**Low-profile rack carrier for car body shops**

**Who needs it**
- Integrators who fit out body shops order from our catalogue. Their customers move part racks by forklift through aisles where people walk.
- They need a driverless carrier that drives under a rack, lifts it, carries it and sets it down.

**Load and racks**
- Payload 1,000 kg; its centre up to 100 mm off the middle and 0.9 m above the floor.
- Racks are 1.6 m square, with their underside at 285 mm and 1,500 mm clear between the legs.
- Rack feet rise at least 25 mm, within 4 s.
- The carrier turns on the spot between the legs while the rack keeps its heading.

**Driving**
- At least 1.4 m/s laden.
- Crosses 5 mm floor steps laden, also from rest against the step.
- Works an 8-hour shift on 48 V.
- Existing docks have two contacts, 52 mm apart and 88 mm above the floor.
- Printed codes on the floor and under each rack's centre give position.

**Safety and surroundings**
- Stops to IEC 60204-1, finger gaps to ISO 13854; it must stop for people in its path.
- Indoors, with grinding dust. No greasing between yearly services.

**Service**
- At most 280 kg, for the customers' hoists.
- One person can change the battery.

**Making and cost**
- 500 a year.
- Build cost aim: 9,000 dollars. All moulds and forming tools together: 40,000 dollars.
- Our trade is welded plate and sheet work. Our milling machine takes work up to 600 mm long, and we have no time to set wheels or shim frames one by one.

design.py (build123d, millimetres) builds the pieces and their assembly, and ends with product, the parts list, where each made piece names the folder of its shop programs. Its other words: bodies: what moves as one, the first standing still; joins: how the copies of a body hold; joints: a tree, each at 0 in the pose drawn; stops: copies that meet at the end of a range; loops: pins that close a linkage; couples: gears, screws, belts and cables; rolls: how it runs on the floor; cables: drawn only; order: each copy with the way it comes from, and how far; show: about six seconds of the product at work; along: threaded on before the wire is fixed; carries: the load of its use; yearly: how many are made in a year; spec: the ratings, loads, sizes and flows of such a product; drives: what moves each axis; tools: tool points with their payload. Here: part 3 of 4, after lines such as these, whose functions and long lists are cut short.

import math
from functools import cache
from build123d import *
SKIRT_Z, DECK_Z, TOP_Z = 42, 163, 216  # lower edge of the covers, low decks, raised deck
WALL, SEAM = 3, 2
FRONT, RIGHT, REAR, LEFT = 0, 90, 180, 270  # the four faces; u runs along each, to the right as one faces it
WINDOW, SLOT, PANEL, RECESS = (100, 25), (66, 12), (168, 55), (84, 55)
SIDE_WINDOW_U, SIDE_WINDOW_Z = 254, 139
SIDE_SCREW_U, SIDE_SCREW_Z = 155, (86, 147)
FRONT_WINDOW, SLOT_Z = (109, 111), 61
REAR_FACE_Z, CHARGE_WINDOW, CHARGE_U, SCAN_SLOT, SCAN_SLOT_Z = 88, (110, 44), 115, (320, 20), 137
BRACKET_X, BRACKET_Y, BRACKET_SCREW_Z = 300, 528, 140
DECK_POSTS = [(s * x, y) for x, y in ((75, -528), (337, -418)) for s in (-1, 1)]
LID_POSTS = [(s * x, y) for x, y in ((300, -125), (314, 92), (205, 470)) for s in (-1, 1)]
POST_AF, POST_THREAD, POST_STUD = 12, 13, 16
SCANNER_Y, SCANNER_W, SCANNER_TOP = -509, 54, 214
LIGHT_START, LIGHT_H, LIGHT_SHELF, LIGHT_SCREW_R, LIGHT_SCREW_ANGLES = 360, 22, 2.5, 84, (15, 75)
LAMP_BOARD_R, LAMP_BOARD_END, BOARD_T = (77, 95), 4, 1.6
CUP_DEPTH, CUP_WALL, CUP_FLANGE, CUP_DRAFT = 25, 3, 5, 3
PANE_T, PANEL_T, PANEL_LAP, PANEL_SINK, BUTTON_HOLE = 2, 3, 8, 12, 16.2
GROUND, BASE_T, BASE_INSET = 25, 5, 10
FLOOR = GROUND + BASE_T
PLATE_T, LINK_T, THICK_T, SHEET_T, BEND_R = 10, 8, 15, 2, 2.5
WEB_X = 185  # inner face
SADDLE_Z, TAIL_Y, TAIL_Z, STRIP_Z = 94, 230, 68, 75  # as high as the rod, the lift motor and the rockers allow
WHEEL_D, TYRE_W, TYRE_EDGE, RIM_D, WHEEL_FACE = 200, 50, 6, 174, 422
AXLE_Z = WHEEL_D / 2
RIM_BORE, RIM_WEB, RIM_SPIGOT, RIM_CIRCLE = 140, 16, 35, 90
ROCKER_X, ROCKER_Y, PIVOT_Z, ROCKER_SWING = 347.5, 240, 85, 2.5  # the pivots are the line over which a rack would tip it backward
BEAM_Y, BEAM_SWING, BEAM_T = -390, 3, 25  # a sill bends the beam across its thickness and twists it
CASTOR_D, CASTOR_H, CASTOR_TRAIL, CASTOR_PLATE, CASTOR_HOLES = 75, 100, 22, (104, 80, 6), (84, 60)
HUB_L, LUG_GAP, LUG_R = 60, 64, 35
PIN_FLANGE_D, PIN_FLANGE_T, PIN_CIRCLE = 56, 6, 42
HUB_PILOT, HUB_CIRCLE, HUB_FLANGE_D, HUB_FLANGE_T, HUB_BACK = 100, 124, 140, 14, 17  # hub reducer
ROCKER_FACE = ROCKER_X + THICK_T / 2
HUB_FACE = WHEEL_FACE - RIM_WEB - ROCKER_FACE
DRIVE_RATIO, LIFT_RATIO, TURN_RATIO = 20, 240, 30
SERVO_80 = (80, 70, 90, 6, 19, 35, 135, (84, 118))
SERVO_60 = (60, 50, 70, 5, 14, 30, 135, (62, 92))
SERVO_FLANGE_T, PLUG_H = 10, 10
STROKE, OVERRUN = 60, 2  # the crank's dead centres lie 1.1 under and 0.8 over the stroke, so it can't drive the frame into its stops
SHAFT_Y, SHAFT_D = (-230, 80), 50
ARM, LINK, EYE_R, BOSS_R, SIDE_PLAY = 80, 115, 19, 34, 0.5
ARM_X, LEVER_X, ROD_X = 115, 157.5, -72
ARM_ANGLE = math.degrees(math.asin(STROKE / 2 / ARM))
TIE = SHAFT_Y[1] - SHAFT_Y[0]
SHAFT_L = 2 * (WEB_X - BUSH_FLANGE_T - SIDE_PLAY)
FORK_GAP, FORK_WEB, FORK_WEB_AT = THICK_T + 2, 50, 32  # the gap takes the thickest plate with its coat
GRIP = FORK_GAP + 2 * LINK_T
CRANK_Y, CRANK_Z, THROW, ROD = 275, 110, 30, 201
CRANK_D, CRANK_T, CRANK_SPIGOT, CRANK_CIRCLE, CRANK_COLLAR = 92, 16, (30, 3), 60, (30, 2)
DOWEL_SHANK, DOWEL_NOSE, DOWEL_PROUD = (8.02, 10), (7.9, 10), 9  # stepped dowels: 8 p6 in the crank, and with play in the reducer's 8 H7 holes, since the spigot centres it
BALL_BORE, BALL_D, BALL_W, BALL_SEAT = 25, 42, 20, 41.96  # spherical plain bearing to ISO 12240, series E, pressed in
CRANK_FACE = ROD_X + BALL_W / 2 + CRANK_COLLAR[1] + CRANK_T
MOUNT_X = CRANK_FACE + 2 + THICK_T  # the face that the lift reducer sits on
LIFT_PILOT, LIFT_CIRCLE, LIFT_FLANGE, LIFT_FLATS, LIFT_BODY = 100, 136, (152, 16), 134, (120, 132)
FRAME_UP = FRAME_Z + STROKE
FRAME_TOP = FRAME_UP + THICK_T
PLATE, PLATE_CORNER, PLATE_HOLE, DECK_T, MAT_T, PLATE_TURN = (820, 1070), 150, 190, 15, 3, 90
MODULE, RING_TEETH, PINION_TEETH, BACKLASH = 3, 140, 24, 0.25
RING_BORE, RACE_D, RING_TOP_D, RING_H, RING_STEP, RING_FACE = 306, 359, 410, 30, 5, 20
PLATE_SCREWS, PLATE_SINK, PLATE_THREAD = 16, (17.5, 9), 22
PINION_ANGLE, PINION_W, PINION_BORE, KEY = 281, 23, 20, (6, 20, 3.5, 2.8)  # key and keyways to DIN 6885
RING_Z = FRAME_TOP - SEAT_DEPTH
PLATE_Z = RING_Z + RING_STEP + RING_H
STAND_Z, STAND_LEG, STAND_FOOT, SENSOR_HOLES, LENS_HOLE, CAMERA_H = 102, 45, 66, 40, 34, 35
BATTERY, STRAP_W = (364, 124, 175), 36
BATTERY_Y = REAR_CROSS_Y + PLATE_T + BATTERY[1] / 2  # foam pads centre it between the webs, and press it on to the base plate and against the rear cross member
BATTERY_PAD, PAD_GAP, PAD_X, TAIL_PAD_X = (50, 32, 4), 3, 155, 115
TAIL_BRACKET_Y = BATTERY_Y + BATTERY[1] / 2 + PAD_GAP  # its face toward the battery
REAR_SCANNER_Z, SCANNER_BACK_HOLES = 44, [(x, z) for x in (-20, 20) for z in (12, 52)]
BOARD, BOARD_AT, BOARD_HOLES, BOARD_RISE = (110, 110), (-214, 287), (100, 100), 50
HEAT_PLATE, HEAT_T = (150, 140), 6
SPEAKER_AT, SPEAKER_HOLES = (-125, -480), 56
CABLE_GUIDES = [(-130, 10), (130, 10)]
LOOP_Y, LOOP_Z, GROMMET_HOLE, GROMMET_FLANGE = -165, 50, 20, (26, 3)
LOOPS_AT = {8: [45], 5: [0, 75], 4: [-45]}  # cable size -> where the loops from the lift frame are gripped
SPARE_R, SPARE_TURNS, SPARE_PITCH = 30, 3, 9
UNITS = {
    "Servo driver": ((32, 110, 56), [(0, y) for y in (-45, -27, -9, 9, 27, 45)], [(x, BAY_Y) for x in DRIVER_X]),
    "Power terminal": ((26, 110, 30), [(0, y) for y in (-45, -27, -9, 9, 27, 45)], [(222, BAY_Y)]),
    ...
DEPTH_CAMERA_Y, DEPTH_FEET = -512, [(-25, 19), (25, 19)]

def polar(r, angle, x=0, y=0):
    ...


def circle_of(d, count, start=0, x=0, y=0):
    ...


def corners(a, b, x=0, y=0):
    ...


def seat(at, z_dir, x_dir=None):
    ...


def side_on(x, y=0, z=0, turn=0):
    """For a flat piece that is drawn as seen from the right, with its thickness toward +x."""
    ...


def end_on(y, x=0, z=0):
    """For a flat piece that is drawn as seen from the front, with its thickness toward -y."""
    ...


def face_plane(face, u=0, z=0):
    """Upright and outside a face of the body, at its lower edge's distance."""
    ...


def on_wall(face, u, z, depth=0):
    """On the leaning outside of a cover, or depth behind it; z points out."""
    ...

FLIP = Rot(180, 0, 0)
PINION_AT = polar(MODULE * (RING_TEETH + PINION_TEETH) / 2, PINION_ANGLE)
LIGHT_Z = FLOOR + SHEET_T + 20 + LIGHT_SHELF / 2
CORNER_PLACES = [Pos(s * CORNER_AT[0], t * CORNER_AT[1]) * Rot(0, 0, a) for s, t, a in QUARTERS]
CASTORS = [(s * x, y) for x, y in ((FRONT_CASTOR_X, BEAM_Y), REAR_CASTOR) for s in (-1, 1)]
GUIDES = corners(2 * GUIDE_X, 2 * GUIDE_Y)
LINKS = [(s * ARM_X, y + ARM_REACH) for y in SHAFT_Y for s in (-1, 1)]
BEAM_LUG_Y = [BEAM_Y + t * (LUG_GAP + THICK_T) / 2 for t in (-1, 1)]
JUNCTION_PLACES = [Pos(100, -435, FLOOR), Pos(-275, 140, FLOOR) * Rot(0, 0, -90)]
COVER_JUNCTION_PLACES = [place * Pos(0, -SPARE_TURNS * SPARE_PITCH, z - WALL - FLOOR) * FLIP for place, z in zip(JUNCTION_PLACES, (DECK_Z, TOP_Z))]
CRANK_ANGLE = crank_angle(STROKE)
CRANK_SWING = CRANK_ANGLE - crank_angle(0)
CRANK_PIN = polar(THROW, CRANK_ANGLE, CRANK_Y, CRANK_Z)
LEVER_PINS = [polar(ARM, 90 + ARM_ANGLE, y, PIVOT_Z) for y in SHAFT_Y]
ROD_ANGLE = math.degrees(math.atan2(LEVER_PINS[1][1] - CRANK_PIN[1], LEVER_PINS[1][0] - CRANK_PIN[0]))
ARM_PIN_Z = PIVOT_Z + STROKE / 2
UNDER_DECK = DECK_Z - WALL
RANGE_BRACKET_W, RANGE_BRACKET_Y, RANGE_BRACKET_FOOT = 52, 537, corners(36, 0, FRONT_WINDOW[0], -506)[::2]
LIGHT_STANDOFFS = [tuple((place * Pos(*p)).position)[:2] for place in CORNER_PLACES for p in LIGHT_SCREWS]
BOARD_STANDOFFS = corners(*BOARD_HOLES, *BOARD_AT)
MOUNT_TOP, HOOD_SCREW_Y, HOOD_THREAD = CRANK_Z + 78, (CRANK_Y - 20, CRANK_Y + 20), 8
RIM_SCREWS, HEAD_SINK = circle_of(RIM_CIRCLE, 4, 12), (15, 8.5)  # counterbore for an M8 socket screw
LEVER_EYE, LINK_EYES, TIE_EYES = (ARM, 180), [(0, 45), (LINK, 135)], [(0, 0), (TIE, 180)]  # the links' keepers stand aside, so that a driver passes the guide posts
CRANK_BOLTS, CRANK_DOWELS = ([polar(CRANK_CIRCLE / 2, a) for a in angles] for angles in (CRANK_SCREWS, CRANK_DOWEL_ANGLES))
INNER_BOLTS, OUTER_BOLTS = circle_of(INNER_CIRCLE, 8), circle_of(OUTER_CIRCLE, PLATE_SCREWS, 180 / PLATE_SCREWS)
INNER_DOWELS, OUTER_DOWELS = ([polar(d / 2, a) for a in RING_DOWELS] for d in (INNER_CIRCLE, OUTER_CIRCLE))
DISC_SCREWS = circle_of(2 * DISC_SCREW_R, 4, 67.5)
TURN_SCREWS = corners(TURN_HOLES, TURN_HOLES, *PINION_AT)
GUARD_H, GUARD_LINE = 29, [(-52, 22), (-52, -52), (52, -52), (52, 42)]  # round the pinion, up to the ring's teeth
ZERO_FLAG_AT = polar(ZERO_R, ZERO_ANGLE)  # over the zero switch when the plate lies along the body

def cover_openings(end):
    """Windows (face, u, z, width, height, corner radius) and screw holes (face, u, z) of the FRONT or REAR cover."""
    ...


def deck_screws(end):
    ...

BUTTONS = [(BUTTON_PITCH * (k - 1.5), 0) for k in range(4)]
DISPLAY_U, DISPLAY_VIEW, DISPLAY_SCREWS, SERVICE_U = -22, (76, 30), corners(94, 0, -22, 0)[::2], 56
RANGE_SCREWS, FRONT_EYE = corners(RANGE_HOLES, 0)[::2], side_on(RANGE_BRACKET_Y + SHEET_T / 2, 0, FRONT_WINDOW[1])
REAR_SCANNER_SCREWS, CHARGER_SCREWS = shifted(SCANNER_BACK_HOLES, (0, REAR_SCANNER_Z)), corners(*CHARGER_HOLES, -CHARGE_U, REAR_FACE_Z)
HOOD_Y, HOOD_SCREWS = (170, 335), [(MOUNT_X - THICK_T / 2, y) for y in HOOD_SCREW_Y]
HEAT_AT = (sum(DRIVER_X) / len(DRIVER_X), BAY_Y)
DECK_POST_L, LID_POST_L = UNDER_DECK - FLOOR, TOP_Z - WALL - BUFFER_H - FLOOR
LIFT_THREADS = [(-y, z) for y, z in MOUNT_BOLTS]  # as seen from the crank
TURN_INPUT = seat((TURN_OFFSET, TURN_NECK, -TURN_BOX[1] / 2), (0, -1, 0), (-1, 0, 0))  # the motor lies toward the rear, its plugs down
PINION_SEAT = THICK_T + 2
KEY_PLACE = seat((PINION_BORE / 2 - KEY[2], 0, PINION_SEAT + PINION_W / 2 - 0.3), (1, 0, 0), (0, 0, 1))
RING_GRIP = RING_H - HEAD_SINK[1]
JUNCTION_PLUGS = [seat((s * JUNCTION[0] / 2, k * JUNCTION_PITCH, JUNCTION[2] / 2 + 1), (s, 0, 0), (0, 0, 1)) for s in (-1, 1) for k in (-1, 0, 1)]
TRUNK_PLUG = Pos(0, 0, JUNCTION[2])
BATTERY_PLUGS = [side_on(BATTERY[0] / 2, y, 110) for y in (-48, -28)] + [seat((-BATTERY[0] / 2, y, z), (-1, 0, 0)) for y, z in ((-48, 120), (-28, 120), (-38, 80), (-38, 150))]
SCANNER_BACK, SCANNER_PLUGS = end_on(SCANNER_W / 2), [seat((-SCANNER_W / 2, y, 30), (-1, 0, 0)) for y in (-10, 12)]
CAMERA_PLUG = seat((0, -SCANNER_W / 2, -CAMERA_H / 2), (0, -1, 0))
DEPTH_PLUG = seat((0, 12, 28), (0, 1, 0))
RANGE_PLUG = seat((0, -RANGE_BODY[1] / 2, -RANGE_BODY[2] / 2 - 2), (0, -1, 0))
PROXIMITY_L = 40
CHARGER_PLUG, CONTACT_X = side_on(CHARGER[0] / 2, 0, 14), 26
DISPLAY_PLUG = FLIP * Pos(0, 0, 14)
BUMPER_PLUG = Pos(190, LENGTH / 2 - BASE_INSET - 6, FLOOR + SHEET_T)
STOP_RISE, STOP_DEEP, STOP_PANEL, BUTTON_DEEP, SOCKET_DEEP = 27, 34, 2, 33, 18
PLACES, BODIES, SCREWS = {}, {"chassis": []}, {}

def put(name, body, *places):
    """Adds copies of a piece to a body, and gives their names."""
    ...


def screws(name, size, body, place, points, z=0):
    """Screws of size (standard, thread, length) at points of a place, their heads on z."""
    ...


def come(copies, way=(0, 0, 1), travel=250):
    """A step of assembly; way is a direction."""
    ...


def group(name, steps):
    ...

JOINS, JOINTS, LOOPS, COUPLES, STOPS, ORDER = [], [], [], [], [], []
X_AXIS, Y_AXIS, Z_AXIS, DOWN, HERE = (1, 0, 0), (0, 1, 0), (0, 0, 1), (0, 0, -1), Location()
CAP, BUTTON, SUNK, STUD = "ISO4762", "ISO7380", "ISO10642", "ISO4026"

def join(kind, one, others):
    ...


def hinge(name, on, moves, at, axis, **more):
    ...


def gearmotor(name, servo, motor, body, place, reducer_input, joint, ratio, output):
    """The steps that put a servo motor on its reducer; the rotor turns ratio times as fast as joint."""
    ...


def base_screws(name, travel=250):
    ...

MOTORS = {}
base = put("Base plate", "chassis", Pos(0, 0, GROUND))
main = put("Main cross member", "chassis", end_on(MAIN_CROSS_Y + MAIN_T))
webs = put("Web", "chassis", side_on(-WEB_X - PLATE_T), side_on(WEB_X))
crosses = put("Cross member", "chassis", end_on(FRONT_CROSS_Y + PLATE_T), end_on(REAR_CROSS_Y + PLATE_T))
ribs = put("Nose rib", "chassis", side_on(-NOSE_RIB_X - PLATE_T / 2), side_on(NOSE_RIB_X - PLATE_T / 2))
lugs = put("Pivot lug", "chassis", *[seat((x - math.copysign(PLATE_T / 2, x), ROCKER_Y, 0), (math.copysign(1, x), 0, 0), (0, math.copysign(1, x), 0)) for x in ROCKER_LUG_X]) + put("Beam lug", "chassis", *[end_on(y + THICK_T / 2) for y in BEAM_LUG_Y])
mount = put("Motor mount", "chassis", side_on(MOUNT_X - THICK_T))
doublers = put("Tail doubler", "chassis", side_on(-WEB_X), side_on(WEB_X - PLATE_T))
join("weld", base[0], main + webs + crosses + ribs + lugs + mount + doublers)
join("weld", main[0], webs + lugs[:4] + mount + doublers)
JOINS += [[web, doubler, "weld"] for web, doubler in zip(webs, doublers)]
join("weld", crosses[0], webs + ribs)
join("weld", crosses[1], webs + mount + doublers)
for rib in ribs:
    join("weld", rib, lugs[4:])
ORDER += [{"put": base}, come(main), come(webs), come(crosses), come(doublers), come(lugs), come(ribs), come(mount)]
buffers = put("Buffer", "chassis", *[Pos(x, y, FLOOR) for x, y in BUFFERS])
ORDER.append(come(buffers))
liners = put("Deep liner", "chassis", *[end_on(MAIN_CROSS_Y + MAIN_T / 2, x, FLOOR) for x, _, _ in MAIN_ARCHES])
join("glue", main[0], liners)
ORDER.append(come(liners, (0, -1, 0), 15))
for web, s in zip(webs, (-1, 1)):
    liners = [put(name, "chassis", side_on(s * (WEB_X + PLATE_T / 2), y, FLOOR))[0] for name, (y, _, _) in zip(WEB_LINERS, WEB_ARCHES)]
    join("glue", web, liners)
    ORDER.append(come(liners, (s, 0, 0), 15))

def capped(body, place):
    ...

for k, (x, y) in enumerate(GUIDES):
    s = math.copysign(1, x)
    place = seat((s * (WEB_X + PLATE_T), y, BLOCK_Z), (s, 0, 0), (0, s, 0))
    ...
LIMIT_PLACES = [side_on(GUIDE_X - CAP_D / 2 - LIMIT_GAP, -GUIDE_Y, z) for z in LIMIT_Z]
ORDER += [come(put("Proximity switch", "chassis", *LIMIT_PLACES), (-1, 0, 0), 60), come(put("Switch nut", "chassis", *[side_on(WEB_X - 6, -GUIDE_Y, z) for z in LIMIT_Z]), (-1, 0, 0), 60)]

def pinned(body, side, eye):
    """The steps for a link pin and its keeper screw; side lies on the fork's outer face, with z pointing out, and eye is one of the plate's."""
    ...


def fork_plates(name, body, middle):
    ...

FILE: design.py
def fork(name, body, middle, webs_at):
    """The step that welds two plates and their webs into one link."""
    plates = fork_plates(name, body, middle)
    webs = put("Fork web", body, *[middle * seat((x, LINK_T / 2, 0), (0, -1, 0)) for x in webs_at])
    for plate in plates:
        join("weld", plate, webs)
    return group(body, [come(plates[:1]), come(webs, middle, 30), come(plates[1:], middle, 30)])


def flanged_bushes(body, tube, centre, length):
    ends = [centre * Pos(0, 0, length / 2), centre * FLIP * Pos(0, 0, length / 2)]
    names = put("Pivot bush", body, *ends)
    join("press", tube, names)
    return [come([name], end, 30) for name, end in zip(names, ends)]


def pivot_steps(name, place, travel):
    return [come(put(name, "chassis", place), place, travel), come(screws("Pivot screw", (SUNK, 5, 16), "chassis", place, circle_of(PIN_CIRCLE, 4, 45), PIN_FLANGE_T), place, 30)]


# Lift gearmotor: the crank passes through the mount, and the screws go in from the crank's side
LIFT_PLACE = seat((MOUNT_X, CRANK_Y, CRANK_Z), (-1, 0, 0), (0, -1, 0))
crank_place = seat((CRANK_FACE, CRANK_Y, CRANK_Z), (-1, 0, 0), (0, *polar(1, CRANK_ANGLE)))
motor_place = LIFT_PLACE * Pos(0, 0, -LIFT_BODY[1])
reducer, output = put("Lift reducer", "chassis", LIFT_PLACE), put("Lift output", "crank", crank_place)
sun = put("Lift input", "lift rotor", motor_place)
crank, dowel = put("Crank", "crank", crank_place), put("Crank dowel", "crank", *[crank_place * Pos(x, y, -DOWEL_PROUD) for x, y in CRANK_DOWELS])
join("press", crank[0], dowel)
ORDER.append(group("crank", [come(crank), come(dowel, crank_place, 50)]))  # pressed on an anvil whose blind holes stop the noses, so that the reducer's bearings bear none of it
hinge("lift crank", "chassis", "crank", (ROD_X, CRANK_Y, CRANK_Z), X_AXIS, range=[-CRANK_SWING, 0])
ORDER.append(group("lift gearmotor", [come(reducer + output + sun), *gearmotor("lift", SERVO_80, "Servo 750", "chassis", motor_place, sun, "lift crank", LIFT_RATIO, output),
                                      come(["@crank"], crank_place, 40), come(screws("Hub screw", (CAP, 8, 20), "crank", crank_place, CRANK_BOLTS, CRANK_T - HEAD_SINK[1]), crank_place, 50)]))
ORDER.append({"put": ["@lift gearmotor"], "path": [[60, 0, 0], [0, 0, 250]]})
ORDER.append(come(screws("Mount screw", (CAP, 10, 30), "chassis", LIFT_PLACE, LIFT_THREADS, THICK_T), LIFT_PLACE, 50))


def stand(name, y, sensor):
    bolts = screws("Sensor screw", (CAP, 4, 8), "chassis", Pos(0, y, STAND_Z) * FLIP, corners(SENSOR_HOLES, SENSOR_HOLES), SHEET_T)
    return [group(name, [come(put("Sensor stand", "chassis", Pos(0, y, FLOOR))), come(sensor, Z_AXIS, 30), come(bolts, DOWN, 100)]), come([f"@{name}"], Z_AXIS, 300)]


# What lies under the lift: brackets for the harness, and the floor camera
bracket = put("Loop bracket", "chassis", Rot(0, 0, 90))

GROMMET_PLACES = {x: seat((x, LOOP_Y, LOOP_Z), Y_AXIS) for places in LOOPS_AT.values() for x in places}
grommets = [copy for d, places in LOOPS_AT.items() for copy in put(f"Grommet {d}", "chassis", *[GROMMET_PLACES[x] for x in places])]
join("snap", bracket[0], grommets)
ORDER += [group("loop bracket", [come(bracket), come(grommets, Y_AXIS, 15)]), come(["@loop bracket"])]
ORDER += [come(put("Cable guide", "chassis", *[Pos(x, y, FLOOR) for x, y in CABLE_GUIDES])), *stand("floor camera", 0, put("Code camera", "chassis", Pos(0, 0, STAND_Z) * Rot(0, 180, 90))), base_screws("Guide screw")]

# Lift linkage: two welded shafts, tied to turn together. All pins go in from outside
for end, y, (pin_y, pin_z) in zip(("front", "rear"), SHAFT_Y, LEVER_PINS):
    body = f"{end} lift shaft"
    tube = put("Lift shaft", body, side_on(0, y, PIVOT_Z))
    steps = [come(tube)]
    if end == "rear":
        rod_fork = side_on(ROD_X, y, PIVOT_Z, 90 + ARM_ANGLE)
        rod_levers = fork_plates("Rod lever", body, rod_fork)
        join("weld", tube[0], rod_levers)
        steps += [come(rod_levers[1:], (-1, 0, 0), SHAFT_L), come(rod_levers[:1], (-1, 0, 0), SHAFT_L)]
    eyes = []
    for x, turn in ((ARM_X, ARM_ANGLE), (LEVER_X, 90 + ARM_ANGLE)):
        for s in (-1, 1):
            place = side_on(s * x - THICK_T / 2, y, PIVOT_Z, turn)
            arm, bush = put("Lift arm", body, place), put("Link bush", body, place * Pos(ARM, 0))
            join("weld", tube[0], arm)
            join("press", arm[0], bush)
            steps.append(come(arm, (s, 0, 0), 120))
            eyes += bush
    steps += [come(eyes, X_AXIS, 20), *flanged_bushes(body, tube[0], side_on(0, y, PIVOT_Z), SHAFT_L)]
    ORDER.append(group(body, steps))
    hinge(body, "chassis", body, (0, y, PIVOT_Z), X_AXIS, range=[-2 * ARM_ANGLE, 0])

linkage, upper_eyes = [come(["@front lift shaft"]), come(["@rear lift shaft"])], []
for side, s in (("left", -1), ("right", 1)):
    body, x = f"{side} tie", s * LEVER_X
    middle = seat((x, *LEVER_PINS[s < 0]), (s, 0, 0), (0, s, 0))
    ORDER.append(fork("Tie link", body, middle, (FORK_WEB_AT + FORK_WEB / 2, TIE - FORK_WEB_AT - FORK_WEB / 2)))
    linkage += [come([f"@{body}"], Z_AXIS, 60), *[step for eye in TIE_EYES for step in pinned(body, middle * Pos(0, 0, GRIP / 2), eye)]]
    hinge(body, "rear lift shaft", body, (x, *LEVER_PINS[1]), X_AXIS)
    LOOPS.append({"between": [body, "front lift shaft"], "at": [x, *LEVER_PINS[0]], "axis": X_AXIS})
for x, y in LINKS:
    end, upright = "front" if y < 0 else "rear", x * y < 0  # the others stand on their heads, so that all keepers lie away from the guide posts
    body = f"{end} {'left' if x < 0 else 'right'} link"
    middle = seat((x, y, ARM_PIN_Z + (0 if upright else LINK)), (math.copysign(1, x), 0, 0), Z_AXIS if upright else DOWN)
    lower, upper = LINK_EYES if upright else LINK_EYES[::-1]
    ORDER.append(fork("Lift link", body, middle, [LINK / 2]))
    linkage += [come([f"@{body}"], Z_AXIS, 60), *pinned(body, middle * Pos(0, 0, GRIP / 2), lower)]
    upper_eyes.append((body, middle * Pos(0, 0, GRIP / 2), upper))
    hinge(body, f"{end} lift shaft", body, (x, y, ARM_PIN_Z), X_AXIS)
    LOOPS.append({"between": [body, "lift frame"], "at": [x, y, ARM_PIN_Z + LINK], "axis": X_AXIS})
ORDER += [group("linkage", linkage), come(["@linkage"])]
for y in SHAFT_Y:
    for s in (-1, 1):
        ORDER += pivot_steps("Stub shaft", seat((s * (WEB_X + PLATE_T), y, PIVOT_Z), (s, 0, 0)), 40)

# The rod goes on the crank's pin with its small end raised, and swings down between the levers
place = side_on(ROD_X - THICK_T / 2, *CRANK_PIN, ROD_ANGLE)
rod, small_end = put("Connecting rod", "rod", place), put("Rod bush", "rod", place * Pos(ROD, 0))
big_end = put("Rod bearing outer", "rod", side_on(ROD_X, *CRANK_PIN)) + put("Rod bearing inner", "crank", side_on(ROD_X, *CRANK_PIN))
join("press", rod[0], small_end + big_end[:1])
hinge("rod", "crank", "rod", (ROD_X, *CRANK_PIN), X_AXIS)  # a spherical bearing, which the rod's other eye keeps from tilting
LOOPS.append({"between": ["rod", "rear lift shaft"], "at": [ROD_X, *LEVER_PINS[1]], "axis": X_AXIS})
ORDER.append(group("rod", [come(rod), come(small_end, X_AXIS, 30), come(big_end, X_AXIS, 30)]))
ORDER.append({"put": ["@rod"], "turn": {"at": [ROD_X, *CRANK_PIN], "axis": X_AXIS, "angle": -75}, "path": [[-25, 0, 0], [0, 0, 250]]})
ORDER += pinned("rear lift shaft", rod_fork * Pos(0, 0, GRIP / 2), LEVER_EYE)
ORDER += capped("crank", seat((ROD_X - BALL_W / 2, *CRANK_PIN), (-1, 0, 0)))
ORDER += [come(put("Crank hood", "chassis", HERE)), come(screws("Hood screw", (BUTTON, 5, 8), "chassis", HERE, HOOD_SCREWS, MOUNT_TOP + SHEET_T), Z_AXIS, 40)]

# Lift frame with the turning drive; it comes down on the guide posts and into the links
frame = put("Lift frame", "lift frame", Pos(0, 0, FRAME_UP))
lug_places = [seat((x - math.copysign(THICK_T / 2, y), y, ARM_PIN_Z + LINK), (math.copysign(1, y), 0, 0), (0, math.copysign(1, y), 0)) for x, y in LINKS]
frame_lugs, eyes = put("Frame lug", "lift frame", *lug_places), put("Link bush", "lift frame", *lug_places)
guard = put("Pinion guard", "lift frame", seat((*PINION_AT, FRAME_TOP + GUARD_H / 2), Y_AXIS))
join("weld", frame[0], frame_lugs + guard)
JOINS += [[a, b, "press"] for a, b in zip(frame_lugs, eyes)]
steps = [come(frame), come(frame_lugs, DOWN, 40), come(guard, Z_AXIS, 40), come(eyes, X_AXIS, 30)]
TURN_PLACE = Pos(*PINION_AT, FRAME_UP)
shaft_place = TURN_PLACE * Rot(0, 0, PINION_ANGLE + 180)
reducer, output = put("Turn reducer", "lift frame", TURN_PLACE), put("Turn output", "pinion", shaft_place)
sun = put("Turn input", "turn rotor", TURN_PLACE * TURN_INPUT)
JOINTS.append({"name": "lift", "type": "slide", "on": "chassis", "moves": "lift frame", "at": [0, 0, FRAME_UP], "axis": Z_AXIS, "range": [-STROKE, 0]})
hinge("turntable", "lift frame", "turntable", (0, 0, PLATE_Z), Z_AXIS)
hinge("pinion", "lift frame", "pinion", (*PINION_AT, FRAME_TOP), Z_AXIS)
COUPLES.append({"follows": "pinion", "drive": "turntable", "ratio": -RING_TEETH / PINION_TEETH, "between": ["Pinion-1", "Slewing outer ring-1"]})
ORDER.append(group("turn gearmotor", [come(reducer + output + sun), *gearmotor("turn", SERVO_60, "Servo 600", "lift frame", TURN_PLACE * TURN_INPUT, sun, "pinion", TURN_RATIO, output),
                                      come(put("Key", "pinion", shaft_place * KEY_PLACE), shaft_place * KEY_PLACE, 20)]))
steps += [come(["@turn gearmotor"], DOWN, 60), come(screws("Turn screw", (BUTTON, 6, 25), "lift frame", HERE, TURN_SCREWS, FRAME_TOP), Z_AXIS, 40)]
steps += [come(put("Pinion", "pinion", shaft_place * Pos(0, 0, PINION_SEAT)), Z_AXIS, 40), *capped("pinion", shaft_place * Pos(0, 0, PINION_SEAT + PINION_W))]
ORDER += [group("lift frame", steps), come(["@lift frame"])]
ORDER += [step for eye in upper_eyes for step in pinned(*eye)]
ORDER += [step for x, y in GUIDES for step in capped("lift frame", Pos(x, y, FRAME_TOP))]


def castor(name, body, carrier, x, y):
    """The steps that weld a pad under its carrier, and those that bolt the castor to it."""
    place, fork, wheels = Pos(x, y), f"{name} fork", f"{name} wheels"
    pad = put("Castor pad", body, Pos(x, y, CASTOR_H))
    join("weld", carrier, pad)
    unit = put("Castor plate", body, place) + put("Castor fork", fork, place) + put("Castor wheels", wheels, side_on(x, y + CASTOR_TRAIL, CASTOR_D / 2))
    hinge(f"{name} swivel", body, fork, (x, y, CASTOR_H - 12), Z_AXIS)
    hinge(f"{name} roll", fork, wheels, (x, y + CASTOR_TRAIL, CASTOR_D / 2), X_AXIS)
    WHEELS.append([f"{name} roll", unit[2]])
    bolts = screws("Castor screw", (CAP, 8, 16), body, Pos(x, y, CASTOR_H) * FLIP, corners(*CASTOR_HOLES), CASTOR_PLATE[2])
    return [come(pad, DOWN, 40)], [come(unit, DOWN, 40), come(bolts, DOWN, 110)]


# Front beam, and the two rockers with their drives. Nothing sets them: they follow the floor, as far as their rubber buffers
WHEELS = []
beam, hub = put("Castor beam", "beam", end_on(BEAM_Y + BEAM_T / 2)), put("Pivot hub", "beam", end_on(BEAM_Y, 0, PIVOT_Z))
join("weld", beam[0], hub)
hinge("beam", "chassis", "beam", (0, BEAM_Y, PIVOT_Z), Y_AXIS, range=[-BEAM_SWING, BEAM_SWING], holds_by="load")
STOPS += [{"joint": "beam", "at": s * BEAM_SWING, "between": [beam[0], buffer]} for s, buffer in zip((-1, 1), buffers[4:])]
left, right = (castor(f"front {side} castor", "beam", beam[0], *at) for side, at in zip(("left", "right"), CASTORS))
ORDER += [group("beam", [come(beam), come(hub, Y_AXIS, 60), *left[0], *right[0], *flanged_bushes("beam", hub[0], end_on(BEAM_Y, 0, PIVOT_Z), HUB_L), *left[1], *right[1]]), come(["@beam"])]
ORDER += pivot_steps("Beam pin", end_on(BEAM_LUG_Y[0] - THICK_T / 2, 0, PIVOT_Z), 100)
for side, s, at, stops in zip(("left", "right"), (-1, 1), CASTORS[2:], (buffers[:2], buffers[2:4])):
    body, wheel = f"{side} rocker", f"{side} wheel"
    rocker, hub = put("Rocker", body, side_on(s * ROCKER_X - THICK_T / 2)), put("Pivot hub", body, side_on(s * ROCKER_X, ROCKER_Y, PIVOT_Z))
    join("weld", rocker[0], hub)
    hinge(body, "chassis", body, (s * ROCKER_X, ROCKER_Y, PIVOT_Z), X_AXIS, range=[-ROCKER_SWING, ROCKER_SWING], holds_by="load")
    STOPS += [{"joint": body, "at": t * ROCKER_SWING, "between": [rocker[0], buffer]} for t, buffer in zip((1, -1), stops)]
    welded, bolted = castor(f"rear {side} castor", body, rocker[0], *at)
    place = seat((s * ROCKER_FACE, 0, AXLE_Z), (s, 0, 0), (0, s, 0))  # the motor's plugs point up
    reducer, output, sun = put("Hub reducer", body, place), put("Hub output", wheel, place), put("Hub input", f"{side} rotor", place * Pos(0, 0, -HUB_BACK))
    rim, tyre = put("Rim", wheel, place * Pos(0, 0, HUB_FACE)), put("Tyre", wheel, place * Pos(0, 0, HUB_FACE))
    join("overmould", tyre[0], rim)
    hinge(wheel, body, wheel, (s * (WHEEL_FACE - TYRE_W / 2), 0, AXLE_Z), X_AXIS)
    WHEELS.append([wheel, tyre[0]])
    steps = [come(rocker), come(hub, X_AXIS, 60), *welded, *flanged_bushes(body, hub[0], side_on(s * ROCKER_X, ROCKER_Y, PIVOT_Z), HUB_L), *bolted]
    ORDER.append(group(f"{side} gearmotor", [come(reducer + output + sun), *gearmotor(side, SERVO_80, "Servo 750", body, place * Pos(0, 0, -HUB_BACK), sun, wheel, DRIVE_RATIO, output)]))
    steps += [come([f"@{side} gearmotor"], place, 170), come(screws("Reducer screw", (CAP, 8, 25), body, place * FLIP, circle_of(HUB_CIRCLE, 8, 22.5), THICK_T), place * FLIP, 50)]
    ORDER += [group(body, steps), come([f"@{body}"], Z_AXIS, 320), *pivot_steps("Pivot pin", seat((s * (ROCKER_X + LUG_GAP / 2 + PLATE_T), ROCKER_Y, PIVOT_Z), (s, 0, 0)), 100)]
    ORDER += [group(wheel, [come(rim), {"put": tyre, "in_place": "poured"}]), come([f"@{wheel}"], place, 80)]  # the tyre is injected round the blasted and primed rim and into its flutes
    ORDER += [come(screws("Hub screw", (CAP, 8, 20), wheel, place, RIM_SCREWS, HUB_FACE + RIM_WEB - HEAD_SINK[1]), place, 40)]

# Electrics and brackets on the base plate
ORDER.append(come(put("Heat plate", "chassis", Pos(*HEAT_AT, FLOOR))))
UNIT_PLACES = {name: [Pos(x, y, FLOOR + HEAT_T * (name == "Servo driver")) for x, y in places] for name, (_, _, places) in UNITS.items()}
ORDER += [come(put(name, "chassis", *places)) for name, places in UNIT_PLACES.items()]
ORDER.append(come(put("Bumper", "chassis", Rot(0, 0, 180), HERE)))
ORDER.append(come(put("Depth camera", "chassis", Pos(0, DEPTH_CAMERA_Y, FLOOR)) + put("Speaker", "chassis", Pos(*SPEAKER_AT, FLOOR))))
front_box, rear_box = put("Junction box", "chassis", *JUNCTION_PLACES)
ORDER += [{"put": [front_box], "path": [[0, -5, 0], [0, 0, 250]]}, come([rear_box])]  # the front one's ear slides under the beam


def range_sensor(place):
    return [come(put("Range sensor", "chassis", place), place * FLIP, 30), come(screws("Range screw", (SUNK, 3, 8), "chassis", place, RANGE_SCREWS, SHEET_T), place, 30)]


def clinch_nuts(sheet, places):
    nuts = put("Clinch nut", "chassis", *places)
    join("press", sheet, nuts)
    return [come([nut], place, 8) for nut, place in zip(nuts, places)]


ORDER += [base_screws(name) for name in ("Driver screw", "Unit screw", "Bumper screw")]
for web, s in zip(webs, (-1, 1)):
    pad = put("Battery pad", "chassis", seat((s * WEB_X, BATTERY_Y, (FLOOR + TAIL_Z) / 2), (s, 0, 0)))
    join("glue", web, pad)
    ORDER.append(come(pad, (-s, 0, 0), 20))
strap = put("Battery strap", "chassis", Pos(0, BATTERY_Y, FLOOR))
pads = put("Battery pad", "chassis", *[Pos(s * PAD_X, BATTERY_Y, FLOOR + BATTERY[2] + PAD_GAP) for s in (-1, 1)])
join("glue", strap[0], pads)
ORDER += [come(put("Battery", "chassis", Pos(0, BATTERY_Y, FLOOR))), group("strap", [come(strap), come(pads, DOWN, 20)]), come(["@strap"])]


def scanner(place):
    return put("Scanner", "chassis", place) + put("Scanner window", "chassis", place)


ORDER += stand("scanner", SCANNER_Y, scanner(Pos(0, SCANNER_Y, STAND_Z)))
bracket, inside, outside = put("Tail bracket", "chassis", Rot(0, 0, 90)), end_on(TAIL_BRACKET_Y), TAIL_BRACKET_Y + SHEET_T
charger = [copy for name in ("Charging block", "Plus contact", "Minus contact") for copy in put(name, "chassis", seat((-CHARGE_U, outside, REAR_FACE_Z), Y_AXIS, (-1, 0, 0)))]
pads = put("Battery pad", "chassis", *[seat((s * TAIL_PAD_X, TAIL_BRACKET_Y, REAR_FACE_Z), Y_AXIS) for s in (-1, 1)])
join("glue", bracket[0], pads)
ORDER.append(group("tail", [come(bracket), come(scanner(Pos(0, outside + SCANNER_W / 2, REAR_SCANNER_Z) * Rot(0, 0, 180)), Y_AXIS, 60), come(charger, Y_AXIS, 60),
                            come(screws("Tail screw", (BUTTON, 4, 8), "chassis", inside, REAR_SCANNER_SCREWS + CHARGER_SCREWS), inside, 20), come(pads, inside, 20)]))
ORDER.append({"put": ["@tail"], "path": [[0, 5, 0], [0, 0, 250]]})
for face, hand in ((RIGHT, 1), (RIGHT, -1), (LEFT, 1), (LEFT, -1)):
    panel = put("Side panel A" if hand > 0 else "Side panel B", "chassis", Rot(0, 0, face - RIGHT))
    nuts = clinch_nuts(panel[0], [on_wall(face, hand * SIDE_SCREW_U, z, WALL + SHEET_T) * FLIP for z in SIDE_SCREW_Z])
    ORDER += [group(panel[0], [come(panel), *nuts, *range_sensor(on_wall(face, hand * SIDE_WINDOW_U, SIDE_WINDOW_Z, WALL + SHEET_T))]), come([f"@{panel[0]}"])]
for face in (FRONT, REAR):
    for u in (-BRACKET_X, BRACKET_X):
        bracket = put("Corner bracket", "chassis", Rot(0, 0, face) * Pos(u, 0) * Rot(0, 0, -90))
        nuts = clinch_nuts(bracket[0], [on_wall(face, u, BRACKET_SCREW_Z, WALL + SHEET_T) * FLIP, Rot(0, 0, face) * Pos(u, -BRACKET_Y, UNDER_DECK - SHEET_T) * FLIP])
        ORDER += [group(bracket[0], [come(bracket), *nuts]), come([f"@{bracket[0]}"])]
bracket = put("Range bracket", "chassis", Pos(FRONT_WINDOW[0], 0) * Rot(0, 0, -90))
ORDER += [group("front range", [come(bracket), *range_sensor(end_on(SHEET_T / 2 - RANGE_BRACKET_Y, *FRONT_WINDOW))]), come(["@front range"]), base_screws("Bracket screw")]
ORDER.append(come(screws("Post screw", (STUD, 4, POST_STUD), "chassis", HERE, DECK_POSTS + LID_POSTS, GROUND + POST_STUD), Z_AXIS, 20))
ORDER.append(come(put("Deck post", "chassis", *[Pos(x, y, FLOOR) for x, y in DECK_POSTS]) + put("Lid post", "chassis", *[Pos(x, y, FLOOR) for x, y in LID_POSTS])))
ORDER.append(come(put("Buffer", "chassis", *[Pos(x, y, FLOOR + LID_POST_L) for x, y in LID_POSTS]), Z_AXIS, 20))
BOARD_PLACE = Pos(*BOARD_AT, FLOOR + BOARD_RISE)
ORDER += [come(put("Board standoff", "chassis", *[Pos(x, y, FLOOR) for x, y in BOARD_STANDOFFS])), come(put("Interface board", "chassis", BOARD_PLACE))]
ORDER.append(come(screws("Board screw", (CAP, 3, 6), "chassis", BOARD_PLACE, corners(*BOARD_HOLES), BOARD_T), Z_AXIS, 20))
ORDER.append(come(put("Light standoff", "chassis", *[Pos(x, y, FLOOR + SHEET_T) for x, y in LIGHT_STANDOFFS])))
OVER = seat((0, 0, 0), (0, 0, -1), (0, 1, 0))  # turns a lens over about the corner's diagonal
ORDER.append(come(put("Light lens", "chassis", *[Pos(0, 0, LIGHT_Z) * place * (OVER if k % 2 else HERE) for k, place in enumerate(CORNER_PLACES)])))
LAMP_PLACES = [Pos(0, 0, LIGHT_Z + LIGHT_SHELF / 2) * place for place in CORNER_PLACES]
ORDER += [come(put("Lamp board", "chassis", *LAMP_PLACES)), come(screws("Light screw", (CAP, 3, 10), "chassis", HERE, LIGHT_STANDOFFS, LIGHT_Z + LIGHT_SHELF / 2 + BOARD_T), Z_AXIS, 20)]

# Slewing ring, upward camera and zero switch
dowels = put("Ring dowel", "lift frame", *[Pos(x, y, RING_Z - 10) for x, y in INNER_DOWELS])
join("press", frame[0], dowels)
TABLE = Rot(0, 0, PLATE_TURN)
rings = put("Slewing inner ring", "lift frame", Pos(0, 0, RING_Z)) + put("Slewing outer ring", "turntable", Pos(0, 0, RING_Z + RING_STEP) * TABLE)
plate_dowels = put("Ring dowel", "turntable", *[TABLE * Pos(x, y, PLATE_Z - 10) for x, y in OUTER_DOWELS])
join("press", rings[1], plate_dowels)
ORDER.append(group("slewing ring", [come(rings[::-1]), come(plate_dowels, Z_AXIS, 30)]))  # pressed with the outer ring on an anvil, so that the balls bear none of it
ORDER += [come(dowels, Z_AXIS, 30), come(["@slewing ring"], Z_AXIS, 80), come(screws("Ring screw", (CAP, 8, 35), "lift frame", HERE, INNER_BOLTS, RING_Z + RING_GRIP), Z_AXIS, 50)]
ZERO_PLACE = Pos(*ZERO_FLAG_AT, PLATE_Z - 10)
ORDER.append(group("camera disc", [come(put("Camera disc", "lift frame", Pos(0, 0, FRAME_TOP))), come(put("Code camera", "lift frame", Pos(0, 0, FRAME_TOP)), DOWN, 30),
                                   come(screws("Sensor screw", (CAP, 4, 8), "lift frame", HERE, corners(SENSOR_HOLES, SENSOR_HOLES), FRAME_TOP + SHEET_T), Z_AXIS, 20),
                                   come(put("Proximity switch", "lift frame", ZERO_PLACE), Z_AXIS, 60), come(put("Switch nut", "lift frame", Pos(*ZERO_FLAG_AT, FRAME_TOP + SHEET_T)), Z_AXIS, 40),
                                   come(put("Switch nut", "lift frame", Pos(*ZERO_FLAG_AT, FRAME_TOP - 6)), DOWN, 40)]))
ORDER += [come(["@camera disc"], Z_AXIS, 100), come(screws("Sensor screw", (CAP, 4, 8), "lift frame", HERE, DISC_SCREWS, FRAME_TOP + SHEET_T), Z_AXIS, 50)]

# Covers: panels and cups are solvent-bonded to them, windows are glued, and the lid's halves lie on elastic tape.
# The rear cover, over battery, fuse and contactor, lifts 23 past the lights and slides off under the lowered plate; the front one needs the plate up or off.
# Each hangs on the spare turns of one lead until that is unplugged
STOP_PLACES = []
BUTTON_COLOURS = {"Mode button": "black", "Brake button": "grey", "Power button": "white", "Reset button": "blue"}
for end, name, junction in zip((FRONT, REAR), ("Front cover", "Rear cover"), COVER_JUNCTION_PLACES):
    shell = put(name, "chassis", HERE)
    steps = [come(shell)]
    windows, wall_screws, _ = cover_openings(end)
    for face, u, z, w, h, _ in windows:
        inside = on_wall(face, u, z, WALL)
        if (w, h) in (WINDOW, SLOT):
            piece = put("Window" if (w, h) == WINDOW else "Camera window", "chassis", on_wall(face, u, z, PANE_T))
            steps.append(come(piece, face_plane(face), 20))
        elif (w, h) == RECESS:
            piece, floor = put("Stop cup", "chassis", inside), inside * Pos(0, 0, -CUP_DEPTH)
            STOP_PLACES.append(floor)
            steps += [come(piece, inside * FLIP, 20), come(put("Stop body", "chassis", floor) + put("Stop head", "chassis", floor), inside, 50)]
            steps += [come(put("Stop nut", "chassis", floor * Pos(0, 0, STOP_PANEL - CUP_WALL)), inside * FLIP, 20), come(put("Stop contacts", "chassis", floor), inside * FLIP, 20)]
        elif (w, h) == PANEL:
            piece = put("Panel frame", "chassis", inside * Pos(0, 0, -PANEL_SINK)) if end == FRONT else put("Service panel", "chassis", inside * Pos(0, 0, -PANEL_T))
            steps.append(come(piece, inside * FLIP, 20))
            if end == FRONT:
                inside *= Pos(0, 0, -PANEL_SINK)
                panel = put("Control panel", "chassis", inside * Pos(0, 0, -PANEL_T))
                join("glue", piece[0], panel)
                steps.append(come(panel, inside * FLIP, 20))
                BUTTON_PLACES = [inside * Pos(*p) for p in BUTTONS]
                steps += [come(put(button, "chassis", place), inside, 50) for button, place in zip(BUTTON_COLOURS, BUTTON_PLACES)]
                steps.append(come(put("Panel nut", "chassis", *[place * Pos(0, 0, -PANEL_T - 3) for place in BUTTON_PLACES]), inside * FLIP, 40))
            else:
                SERVICE_PLACE, DISPLAY_PLACE = inside * Pos(SERVICE_U, 0), inside * Pos(DISPLAY_U, 0, -PANEL_T)
                steps += [come(put("Service socket", "chassis", SERVICE_PLACE), inside, 50), come(put("Panel nut", "chassis", SERVICE_PLACE * Pos(0, 0, -PANEL_T - 3)), inside * FLIP, 40)]
                steps += [come(put("Display", "chassis", DISPLAY_PLACE), inside * FLIP, 20), come(screws("Display screw", (BUTTON, 3, 8), "chassis", inside, DISPLAY_SCREWS), inside, 20)]
        else:
            continue
        join("glue", shell[0], piece)
    half, box = put(name.replace("cover", "lid"), "chassis", Pos(0, 0, TOP_Z)), put("Junction box", "chassis", junction)
    join("glue", shell[0], half + box)
    ORDER += [group(name, [*steps, come(box, DOWN, 30), come(half, Z_AXIS, 20)]), come([f"@{name}"], Z_AXIS, 300)]
    ORDER += [come(screws("Cover screw", (BUTTON, 4, 10), "chassis", on_wall(*screw), [(0, 0)]), on_wall(*screw), 20) for screw in wall_screws]
    ORDER.append(come(screws("Cover screw", (BUTTON, 4, 10), "chassis", HERE, deck_screws(end), DECK_Z), Z_AXIS, 20))

# Plate and mat
deck, mat = put("Lift plate", "turntable", Pos(0, 0, PLATE_Z) * TABLE), put("Mat", "turntable", Pos(0, 0, PLATE_Z + DECK_T) * TABLE)
join("glue", deck[0], mat)
flag = screws("Zero flag", (CAP, 8, 12), "turntable", Pos(0, 0, PLATE_Z) * TABLE * Pos(*ZERO_FLAG_AT) * FLIP, [(0, 0)])
ORDER += [group("plate", [come(deck), come(flag, DOWN, 20)]), come(["@plate"], Z_AXIS, 60)]
ORDER += [come(mat, Z_AXIS, 30), come(screws("Plate screw", (CAP, 10, 25), "turntable", TABLE, OUTER_BOLTS, PLATE_Z + DECK_T - PLATE_SINK[1]), Z_AXIS, 40)]

# ---- Harness
# Rails
#   48 V, 100 A     battery plus, 100 A fuse, contactor, power terminal; back to battery minus, 16 mm2. A 30 A fuse and 2 x 2.5 mm2 to each driver
#   48 V, 10 A      the battery's fused auxiliary outlet, to the converter; it stays on when the contactor drops, and when the battery is too low to drive
#   58 V, 20 A      charging contacts, to the battery's charging inlet, which is dead until the dock is found
#   24 V, 4 A       converter, to a 10 A plug on the interface board, whose fuse feeds controller, safety relay, Ethernet switch, sensors and lamps
#   24 V, 6 A       converter, to the brake relay, and from there to each driver's logic, encoder and brake; no stop cuts it, so no axis loses its count
# Drives: each has a power cable (three phases of AWG 14, 60 A peak, and the 24 V brake from the driver's brake output) and an encoder cable
#   driver 1 turning motor, 15 A     driver 2 right wheel, 20 A     driver 3 lift motor, 20 A     driver 4 left wheel, 20 A
#   CANopen runs from the controller through all four. Each one's lead from the brake relay also carries two channels of safe torque off and its encoder's repeat
# On and off: one pole of the power button goes to the battery's on/off input and wakes it; the other tells the controller to shut it down
# Brake release: one pole of the brake button works the brake relay, with no processor between. That takes the drivers' torque off and, at standstill,
#   feeds both wheel brakes, whatever stop is pressed; the robot can then be pushed. The other pole tells the controller. Lift and turntable stay braked
# Stop circuit, in two channels to the safety relay. Each stop is of category 1 to IEC 60204-1: the motors brake at 1.2 m/s2, and the spring brakes close
#   with safe torque off at standstill, after 1.5 s at the latest, or at once if the speed doesn't fall
#   four stop buttons    then also drop the contactor; the reset button reaches the relay through the interface board
#   two bumpers          bar the way toward the pressed one; after a reset the robot backs off at 0.1 m/s
#   two scanners         leave the contactor shut, and the robot goes on by itself 2 s after the field is clear
# Fields: the relay takes speed and direction from the wheels' encoders, and selects the leading scanner's field by them: 2.4 m long at 1.57 m/s,
#   and at 0.3 m/s or less a short one that passes between a rack's legs. It allows the last 150 to the dock at 0.05 m/s only
# Ethernet, with power: both scanners, depth camera, both code cameras, service socket, controller
# Interface board: lift limits and turntable zero (inputs), buttons (inputs), lamps and speaker (outputs), range sensors and display (CAN)
# The runs lie on the base plate and along the webs. They pass the wheel motors between the webs, and keep 25 from the lift frame's edge
# Grommets grip the loops from the lift frame, and ties on a lid post those from the rockers. The ties that hold these and all runs aren't drawn
# Nothing electric turns with the plate, and there is no fan: the drivers are cooled through the heat plate and the base plate
HEADER_ROWS = {
    -38: ("controller", "relay", "switch", "speaker", "lower limit", "upper limit", "zero"),
    -18: ("range 1", "range 2", "range 3", "range 4", "range 5"),
    36: ("lamp 1", "lamp 2", "lamp 3", "lamp 4", "display", "buttons", "supply"),
}
HEADER_PITCH, HEADER_H, SUPPLY_HEADER_H, LAMP_HEADER = 14, 7, 11, polar(84, 45)
HEADERS = {name: (HEADER_PITCH * (k - (len(row) - 1) / 2), y) for y, row in HEADER_ROWS.items() for k, name in enumerate(row)}

CABLE_BEND = 3.5  # radius, in diameters
POWER, RETURN, FEED, MOTOR, ENCODER, BUS, ETHERNET, SAFETY, SIGNAL, WIRE, COAX, TRUNK = ((d, f"{colour} rubber") for d, colour in (
    (8, "red"), (8, "black"), (5, "red"), (8, "orange"), (5, "green"), (4, "#7a4fb0"), (5, "blue"), (4, "yellow"), (4, "grey"), (3, "white"), (3, "black"), (8, "grey")))


def mouth(place, height=PLUG_H):
    return place * Pos(0, 0, height)


def socket(name, k, copy=0):
    size, sockets, _ = UNITS[name]
    return mouth(UNIT_PLACES[name][copy] * Pos(*sockets[k], size[2]))


def plug(name, place, copy=0):
    return mouth(PLACES[name][copy] * place)


def header(name):
    return mouth(BOARD_PLACE * Pos(*HEADERS[name], BOARD_T), SUPPLY_HEADER_H if name == "supply" else HEADER_H)


def junction(k, copy):
    return plug("Junction box", JUNCTION_PLUGS[k], copy)


def grip(x):
    return GROMMET_PLACES[x] * Pos(0, 0, GROMMET_FLANGE[1]) * FLIP


def tie(x):
    """Where a rocker's loop comes down beside the front lid post."""
    return Pos(x, LID_POSTS[0][1], 165) * FLIP


def run(d, body, *corners):
    """Places and headings along straight legs, joined by arcs and fixed to a body."""
    points = [p.position if isinstance(p, Location) else Vector(p) for p in corners]
    ways = [(b - a).normalized() for a, b in zip(points, points[1:])]
    through, r = [(points[0], ways[0])], CABLE_BEND * d
    for p, a, b in zip(points[1:], ways, ways[1:]):
        turn, normal = a.get_angle(b), a.cross(b).normalized()
        centre, steps = p + (b - a).normalized() * (r / math.cos(math.radians(turn / 2))), math.ceil(turn / 50)
        headings = [a.rotate(Axis((0, 0, 0), normal), turn * n / steps) for n in range(steps + 1)]
        through += [(centre - normal.cross(heading) * r, heading) for heading in headings]
    return [(body, *place) for place in [*through, (points[-1], ways[-1])]]


def lead(kind, through):
    return {"d": kind[0], "finish": kind[1], "through": [[on, [round(v, 1) for v in p], [round(v, 3) for v in a]] for on, p, a in through]}


def cable(kind, start, end, *way):
    """From plug to plug, by the corners of way."""
    return lead(kind, run(kind[0], "chassis", start, *way, end))


def loop(kind, body, riding, start, end, *way):
    """Rides on a body by the corners of riding, hangs free as far as start, and goes on like a cable."""
    return lead(kind, run(kind[0], body, *riding) + run(kind[0], "chassis", start, *way, end))


def jumper(kind, start, end, rise):
    return cable(kind, start, end, mouth(start, rise), mouth(end, rise))


def trunk(k):
    """From the box on the base plate to the one in its cover, with 560 to spare in a loose coil."""
    low, high = (plug("Junction box", TRUNK_PLUG, copy) for copy in (k, k + 2))
    middle, slope = low * Pos(SPARE_R, 0, (high.position.Z - low.position.Z) / 2), math.degrees(math.atan(SPARE_PITCH / (2 * math.pi * SPARE_R)))
    coil = [middle * Pos(0, -SPARE_PITCH * a / 360) * Rot(0, a, 0) * Pos(-SPARE_R, 0) * Rot(slope, 0, 0) for a in range(0, 360 * SPARE_TURNS + 1, 45)]
    return lead(TRUNK, [("chassis", place.position, Plane(place).z_dir) for place in (low, *coil, high * FLIP)])


def out_of(place, length=5):
    return [place, mouth(place, length)]


def button_tab(k, x, y=0):
    return mouth(BUTTON_PLACES[k] * FLIP * Pos(x, y), BUTTON_DEEP)


STOP_MOUTHS = [mouth(place * FLIP, STOP_DEEP) for place in STOP_PLACES]
MOTOR_MOUTHS = {name: [mouth(place) for place in places] for name, (_, places) in MOTORS.items()}
CABLES = [
    # Supply
    cable(POWER, plug("Battery", BATTERY_PLUGS[0]), socket("Fuse holder", 1), (210, 371, 140), (230, 375, 105)),
    cable(POWER, socket("Fuse holder", 0), socket("Contactor", 0), (230, 345, 130), (290, 304, 130)),
    cable(POWER, socket("Contactor", 1), socket("Power terminal", 5), (290, 276, 145), (140, 180, 145), (150, 180, 35), (150, -280, 35), (175, -280, 135), (222, -200, 130)),
    cable(RETURN, plug("Battery", BATTERY_PLUGS[1]), socket("Power terminal", 4), (245, 391, 140), (245, 195, 40), (175, 115, 40), (175, -300, 40), (175, -290, 135), (222, -218, 140)),
    cable(POWER, socket("Power terminal", 3), socket("Servo driver", 0), (222, -236, 131), (262, -290, 131)),
    cable(POWER, socket("Power terminal", 2), socket("Servo driver", 0, 1), (222, -254, 140), (298, -290, 132)),
    cable(POWER, socket("Power terminal", 1), socket("Servo driver", 0, 2), (222, -272, 149), (334, -290, 141)),
    cable(POWER, socket("Power terminal", 0), socket("Servo driver", 0, 3), (222, -290, 150), (370, -290, 150)),
    cable(POWER, plug("Charging block", CHARGER_PLUG), plug("Battery", BATTERY_PLUGS[4]), (-215, 500, 88), (-225, 381, 110)),
    cable(FEED, plug("Battery", BATTERY_PLUGS[2]), socket("Converter", 2), (-220, 371, 150), (-195, 345, 95), (-128, 312, 95)),
    cable(FEED, socket("Converter", 1), header("supply"), (-128, 282, 95), (-172, 323, 125)),
    cable(FEED, socket("Converter", 0), socket("Brake relay", 6), (-128, 252, 135), (-100, 185, 135), (-105, 185, 40), (125, -40, 35), (280, -76, 110)),
    cable(FEED, header("controller"), socket("Controller", 1), (-256, 249, 110), (-275, 215, 105), (-275, 215, 35), (-170, 140, 35), (-170, -65, 45), (-230, -160, 45), (-372, -215, 115)),
    cable(SIGNAL, header("relay"), socket("Safety relay", 8), (-242, 249, 100), (-180, 200, 150), (-180, 125, 130), (-180, -209, 130), (-232, -209, 130)),
    cable(SIGNAL, header("switch"), socket("Network switch", 3), (-228, 249, 105), (-165, 210, 105), (-165, 210, 35), (-165, -45, 35), (-255, -80, 95), (-280, -76, 95)),
    # Motors, with their loops to the lift frame and the rockers
    loop(MOTOR, "lift frame", out_of(MOTOR_MOUTHS["turn"][0]), grip(45), socket("Servo driver", 5), (45, -295, 50), (170, -295, 140), (262, -200, 130)),
    loop(ENCODER, "lift frame", out_of(MOTOR_MOUTHS["turn"][1]), grip(75), socket("Servo driver", 4), (75, -270, 50), (205, -270, 50), (205, -215, 120), (262, -218, 120)),
    loop(MOTOR, "right rocker", [MOTOR_MOUTHS["right"][0], (254, 0, 172), (263, -30, 184)], tie(288), socket("Servo driver", 5, 1), (288, -125, 131), (298, -200, 131)),
    loop(ENCODER, "right rocker", [MOTOR_MOUTHS["right"][1], (220, 0, 168), (238, -28, 180)], tie(280), socket("Servo driver", 4, 1), (280, -125, 140), (298, -218, 140)),
    cable(MOTOR, MOTOR_MOUTHS["lift"][0], socket("Servo driver", 5, 2), (189, 275, 190), (225, 245, 190), (225, 215, 155), (160, 190, 170), (175, 115, 50), (170, -45, 50), (334, -200, 145)),
    cable(ENCODER, MOTOR_MOUTHS["lift"][1], socket("Servo driver", 4, 2), (223, 275, 180), (180, 285, 180), (180, 170, 140), (180, 115, 45), (180, -50, 45), (334, -218, 130)),
    loop(MOTOR, "left rocker", [MOTOR_MOUTHS["left"][0], (-254, 0, 172), (-263, -30, 184)], tie(-288), socket("Servo driver", 5, 3), (-288, -125, 135), (-225, -310, 135), (275, -310, 135), (370, -200, 135)),
    loop(ENCODER, "left rocker", [MOTOR_MOUTHS["left"][1], (-220, 0, 168), (-238, -28, 180)], tie(-280), socket("Servo driver", 4, 3), (-280, -125, 100), (-200, -315, 125), (170, -305, 130), (370, -218, 125)),
    # Logic, brakes and safe torque off
    cable(SAFETY, socket("Brake relay", 0), socket("Servo driver", 3), (260, -124, 90), (262, -236, 140)),
    cable(SAFETY, socket("Brake relay", 3), socket("Servo driver", 3, 1), (280, -148, 90), (298, -236, 125)),
    cable(SAFETY, socket("Brake relay", 4), socket("Servo driver", 3, 2), (280, -124, 95), (334, -236, 125)),
    cable(SAFETY, socket("Brake relay", 5), socket("Servo driver", 3, 3), (280, -100, 95), (315, -195, 95), (370, -236, 125)),
    cable(SAFETY, socket("Safety relay", 7), socket("Brake relay", 1), (-232, -245, 105), (-210, -275, 105), (-180, -275, 35), (140, -205, 35), (185, -100, 70), (260, -100, 105)),
    cable(WIRE, junction(5, 0), socket("Brake relay", 2), (145, -421, 40), (145, -360, 40), (230, -290, 75), (260, -76, 95)),
    # CAN
    cable(BUS, socket("Controller", 2), socket("Servo driver", 1), (-342, -275, 100), (-230, -275, 100), (-190, -290, 35), (200, -290, 35), (200, -290, 120), (262, -272, 120)),
    jumper(BUS, socket("Servo driver", 2), socket("Servo driver", 1, 1), 17),
    jumper(BUS, socket("Servo driver", 2, 1), socket("Servo driver", 1, 2), 17),
    jumper(BUS, socket("Servo driver", 2, 2), socket("Servo driver", 1, 3), 17),
    cable(BUS, plug("Battery", BATTERY_PLUGS[3]), socket("Controller", 3), (-215, 391, 150), (-155, 255, 85), (-155, 190, 35), (-155, -40, 35), (-342, -215, 115)),
    # Under the front cover: stop buttons, the chain of push buttons, and the brake button's own pole
    cable(SAFETY, STOP_MOUTHS[0], junction(4, 2), (241, -462, 99), (241, -462, 150)),
    cable(SAFETY, STOP_MOUTHS[1], junction(0, 2), (-315, -391, 119), (-315, -391, 150), (-315, -448, 150)),
    cable(SAFETY, STOP_MOUTHS[2], junction(3, 2), (315, -391, 119), (315, -391, 150), (315, -448, 150)),
    cable(SIGNAL, button_tab(0, -4), junction(1, 2), (-244, -462, 99), (-244, -462, 150)),
    jumper(WIRE, button_tab(0, 4), button_tab(1, -4), 13),
    jumper(WIRE, button_tab(1, 4), button_tab(2, -4), 13),
    jumper(WIRE, button_tab(2, 4), button_tab(3, -4), 13),
    cable(WIRE, button_tab(1, 0, 4), junction(2, 2), (-204, -476, 95), (-204, -476, 150)),
    trunk(0),
    # Under the rear cover: stop button, display and service socket
    cable(SAFETY, STOP_MOUTHS[3], junction(0, 3), (-241, 462, 86), (-241, 462, 203), (-286, 417, 203)),
    cable(BUS, mouth(DISPLAY_PLACE * DISPLAY_PLUG), junction(1, 3), (208, 492, 86), (208, 492, 203), (-218, 492, 203), (-300, 420, 203)),
    cable(ETHERNET, mouth(SERVICE_PLACE * FLIP, SOCKET_DEEP), junction(2, 3), (130, 498, 87), (130, 498, 196), (-220, 498, 196), (-314, 417, 203)),
    trunk(1),
    # Stop circuit
    cable(SAFETY, junction(2, 0), socket("Safety relay", 6), (50, -421, 40), (50, -370, 35), (50, -370, 130), (-232, -281, 130)),
    cable(SAFETY, junction(5, 1), socket("Safety relay", 5), (-261, 90, 40), (-230, 90, 45), (-230, 120, 45), (-175, 120, 45), (-175, -50, 45), (-270, -150, 90), (-254, -209, 110)),
    cable(SAFETY, plug("Bumper", BUMPER_PLUG), socket("Safety relay", 0), (-190, -534, 60), (-140, -345, 40), (-276, -281, 115)),
    cable(SAFETY, plug("Bumper", BUMPER_PLUG, 1), socket("Safety relay", 1), (190, 534, 60), (220, 470, 60), (190, 340, 90), (135, 340, 35), (130, 190, 35), (-70, 70, 35), (-250, -135, 85), (-276, -245, 110)),
    cable(SAFETY, plug("Scanner", SCANNER_PLUGS[0]), socket("Safety relay", 3), (-50, -519, 132), (-100, -385, 155), (-254, -281, 105)),
    cable(SAFETY, plug("Scanner", SCANNER_PLUGS[0], 1), socket("Safety relay", 2), (55, 523, 74), (55, 505, 40), (-230, 505, 40), (-235, 195, 40), (-175, 110, 40), (-180, -80, 40), (-245, -80, 70), (-276, -209, 115)),
    cable(SAFETY, socket("Safety relay", 4), socket("Contactor", 2), (-254, -245, 105), (-205, -245, 105), (-205, -280, 35), (165, -280, 35), (165, 230, 35), (165, 230, 70), (245, 230, 115), (264, 276, 115)),
    # Ethernet and antennas
    cable(ETHERNET, plug("Scanner", SCANNER_PLUGS[1]), socket("Network switch", 4), (-55, -497, 132), (-65, -497, 35), (-115, -335, 35), (-200, -320, 100), (-260, -148, 100)),
    cable(ETHERNET, plug("Scanner", SCANNER_PLUGS[1], 1), socket("Network switch", 7), (190, 501, 74), (190, 325, 79), (145, 325, 69), (145, 180, 50), (-150, 180, 35), (-150, -55, 35), (-225, -55, 100), (-260, -76, 100)),
    cable(ETHERNET, plug("Depth camera", DEPTH_PLUG), socket("Network switch", 1), (0, -450, 58), (-150, -450, 50), (-150, -320, 50), (-215, -320, 50), (-215, -190, 75), (-280, -124, 110)),
    cable(ETHERNET, socket("Controller", 5), socket("Network switch", 0), (-312, -215, 110), (-280, -148, 95)),
    cable(ETHERNET, plug("Code camera", CAMERA_PLUG), socket("Network switch", 6), (-50, 0, 120), (-190, -75, 75), (-260, -100, 110)),
    loop(ETHERNET, "lift frame", [plug("Code camera", CAMERA_PLUG, 1), (0, -60, 251.5), (0, -60, 230)], grip(0), socket("Network switch", 5), (0, -270, 50), (-205, -270, 50), (-205, -225, 100), (-260, -124, 100)),
    cable(ETHERNET, junction(3, 1), socket("Network switch", 2), (-289, 80, 40), (-150, 140, 40), (-150, -35, 40), (-280, -100, 110)),
    cable(COAX, socket("Antenna", 0), socket("Controller", 0), (-358, -470, 125), (-358, -395, 100), (-372, -275, 100)),
    cable(COAX, socket("Antenna", 0, 1), socket("Controller", 4), (358, -470, 125), (330, -470, 125), (330, -470, 40), (-50, -470, 35), (-50, -515, 35), (-317, -520, 35), (-312, -305, 35), (-312, -305, 100), (-312, -275, 100)),
    # Sensors, buttons and lamps
    cable(SIGNAL, mouth(LIMIT_PLACES[0] * FLIP, PROXIMITY_L), header("lower limit"), (145, -140, 66), (25, 185, 35), (-145, 185, 35), (-145, 265, 90), (-200, 249, 110)),
    cable(SIGNAL, mouth(LIMIT_PLACES[1] * FLIP, PROXIMITY_L), header("upper limit"), (145, -140, 121), (135, -90, 35), (-140, -15, 35), (-150, 210, 40), (-150, 249, 110), (-186, 249, 110)),
    loop(SIGNAL, "lift frame", out_of(mouth(ZERO_PLACE * FLIP, PROXIMITY_L)), grip(-45), header("zero"), (-45, -190, 50), (-72, -190, 73), (-165, 210, 40), (-145, 210, 105), (-172, 249, 105)),
    cable(BUS, plug("Range sensor", RANGE_PLUG, 0), header("range 1"), (412, 254, 35), (412, 160, 35), (175, 160, 35), (170, 185, 60), (-125, 180, 40), (-160, 279, 105), (-242, 269, 110)),
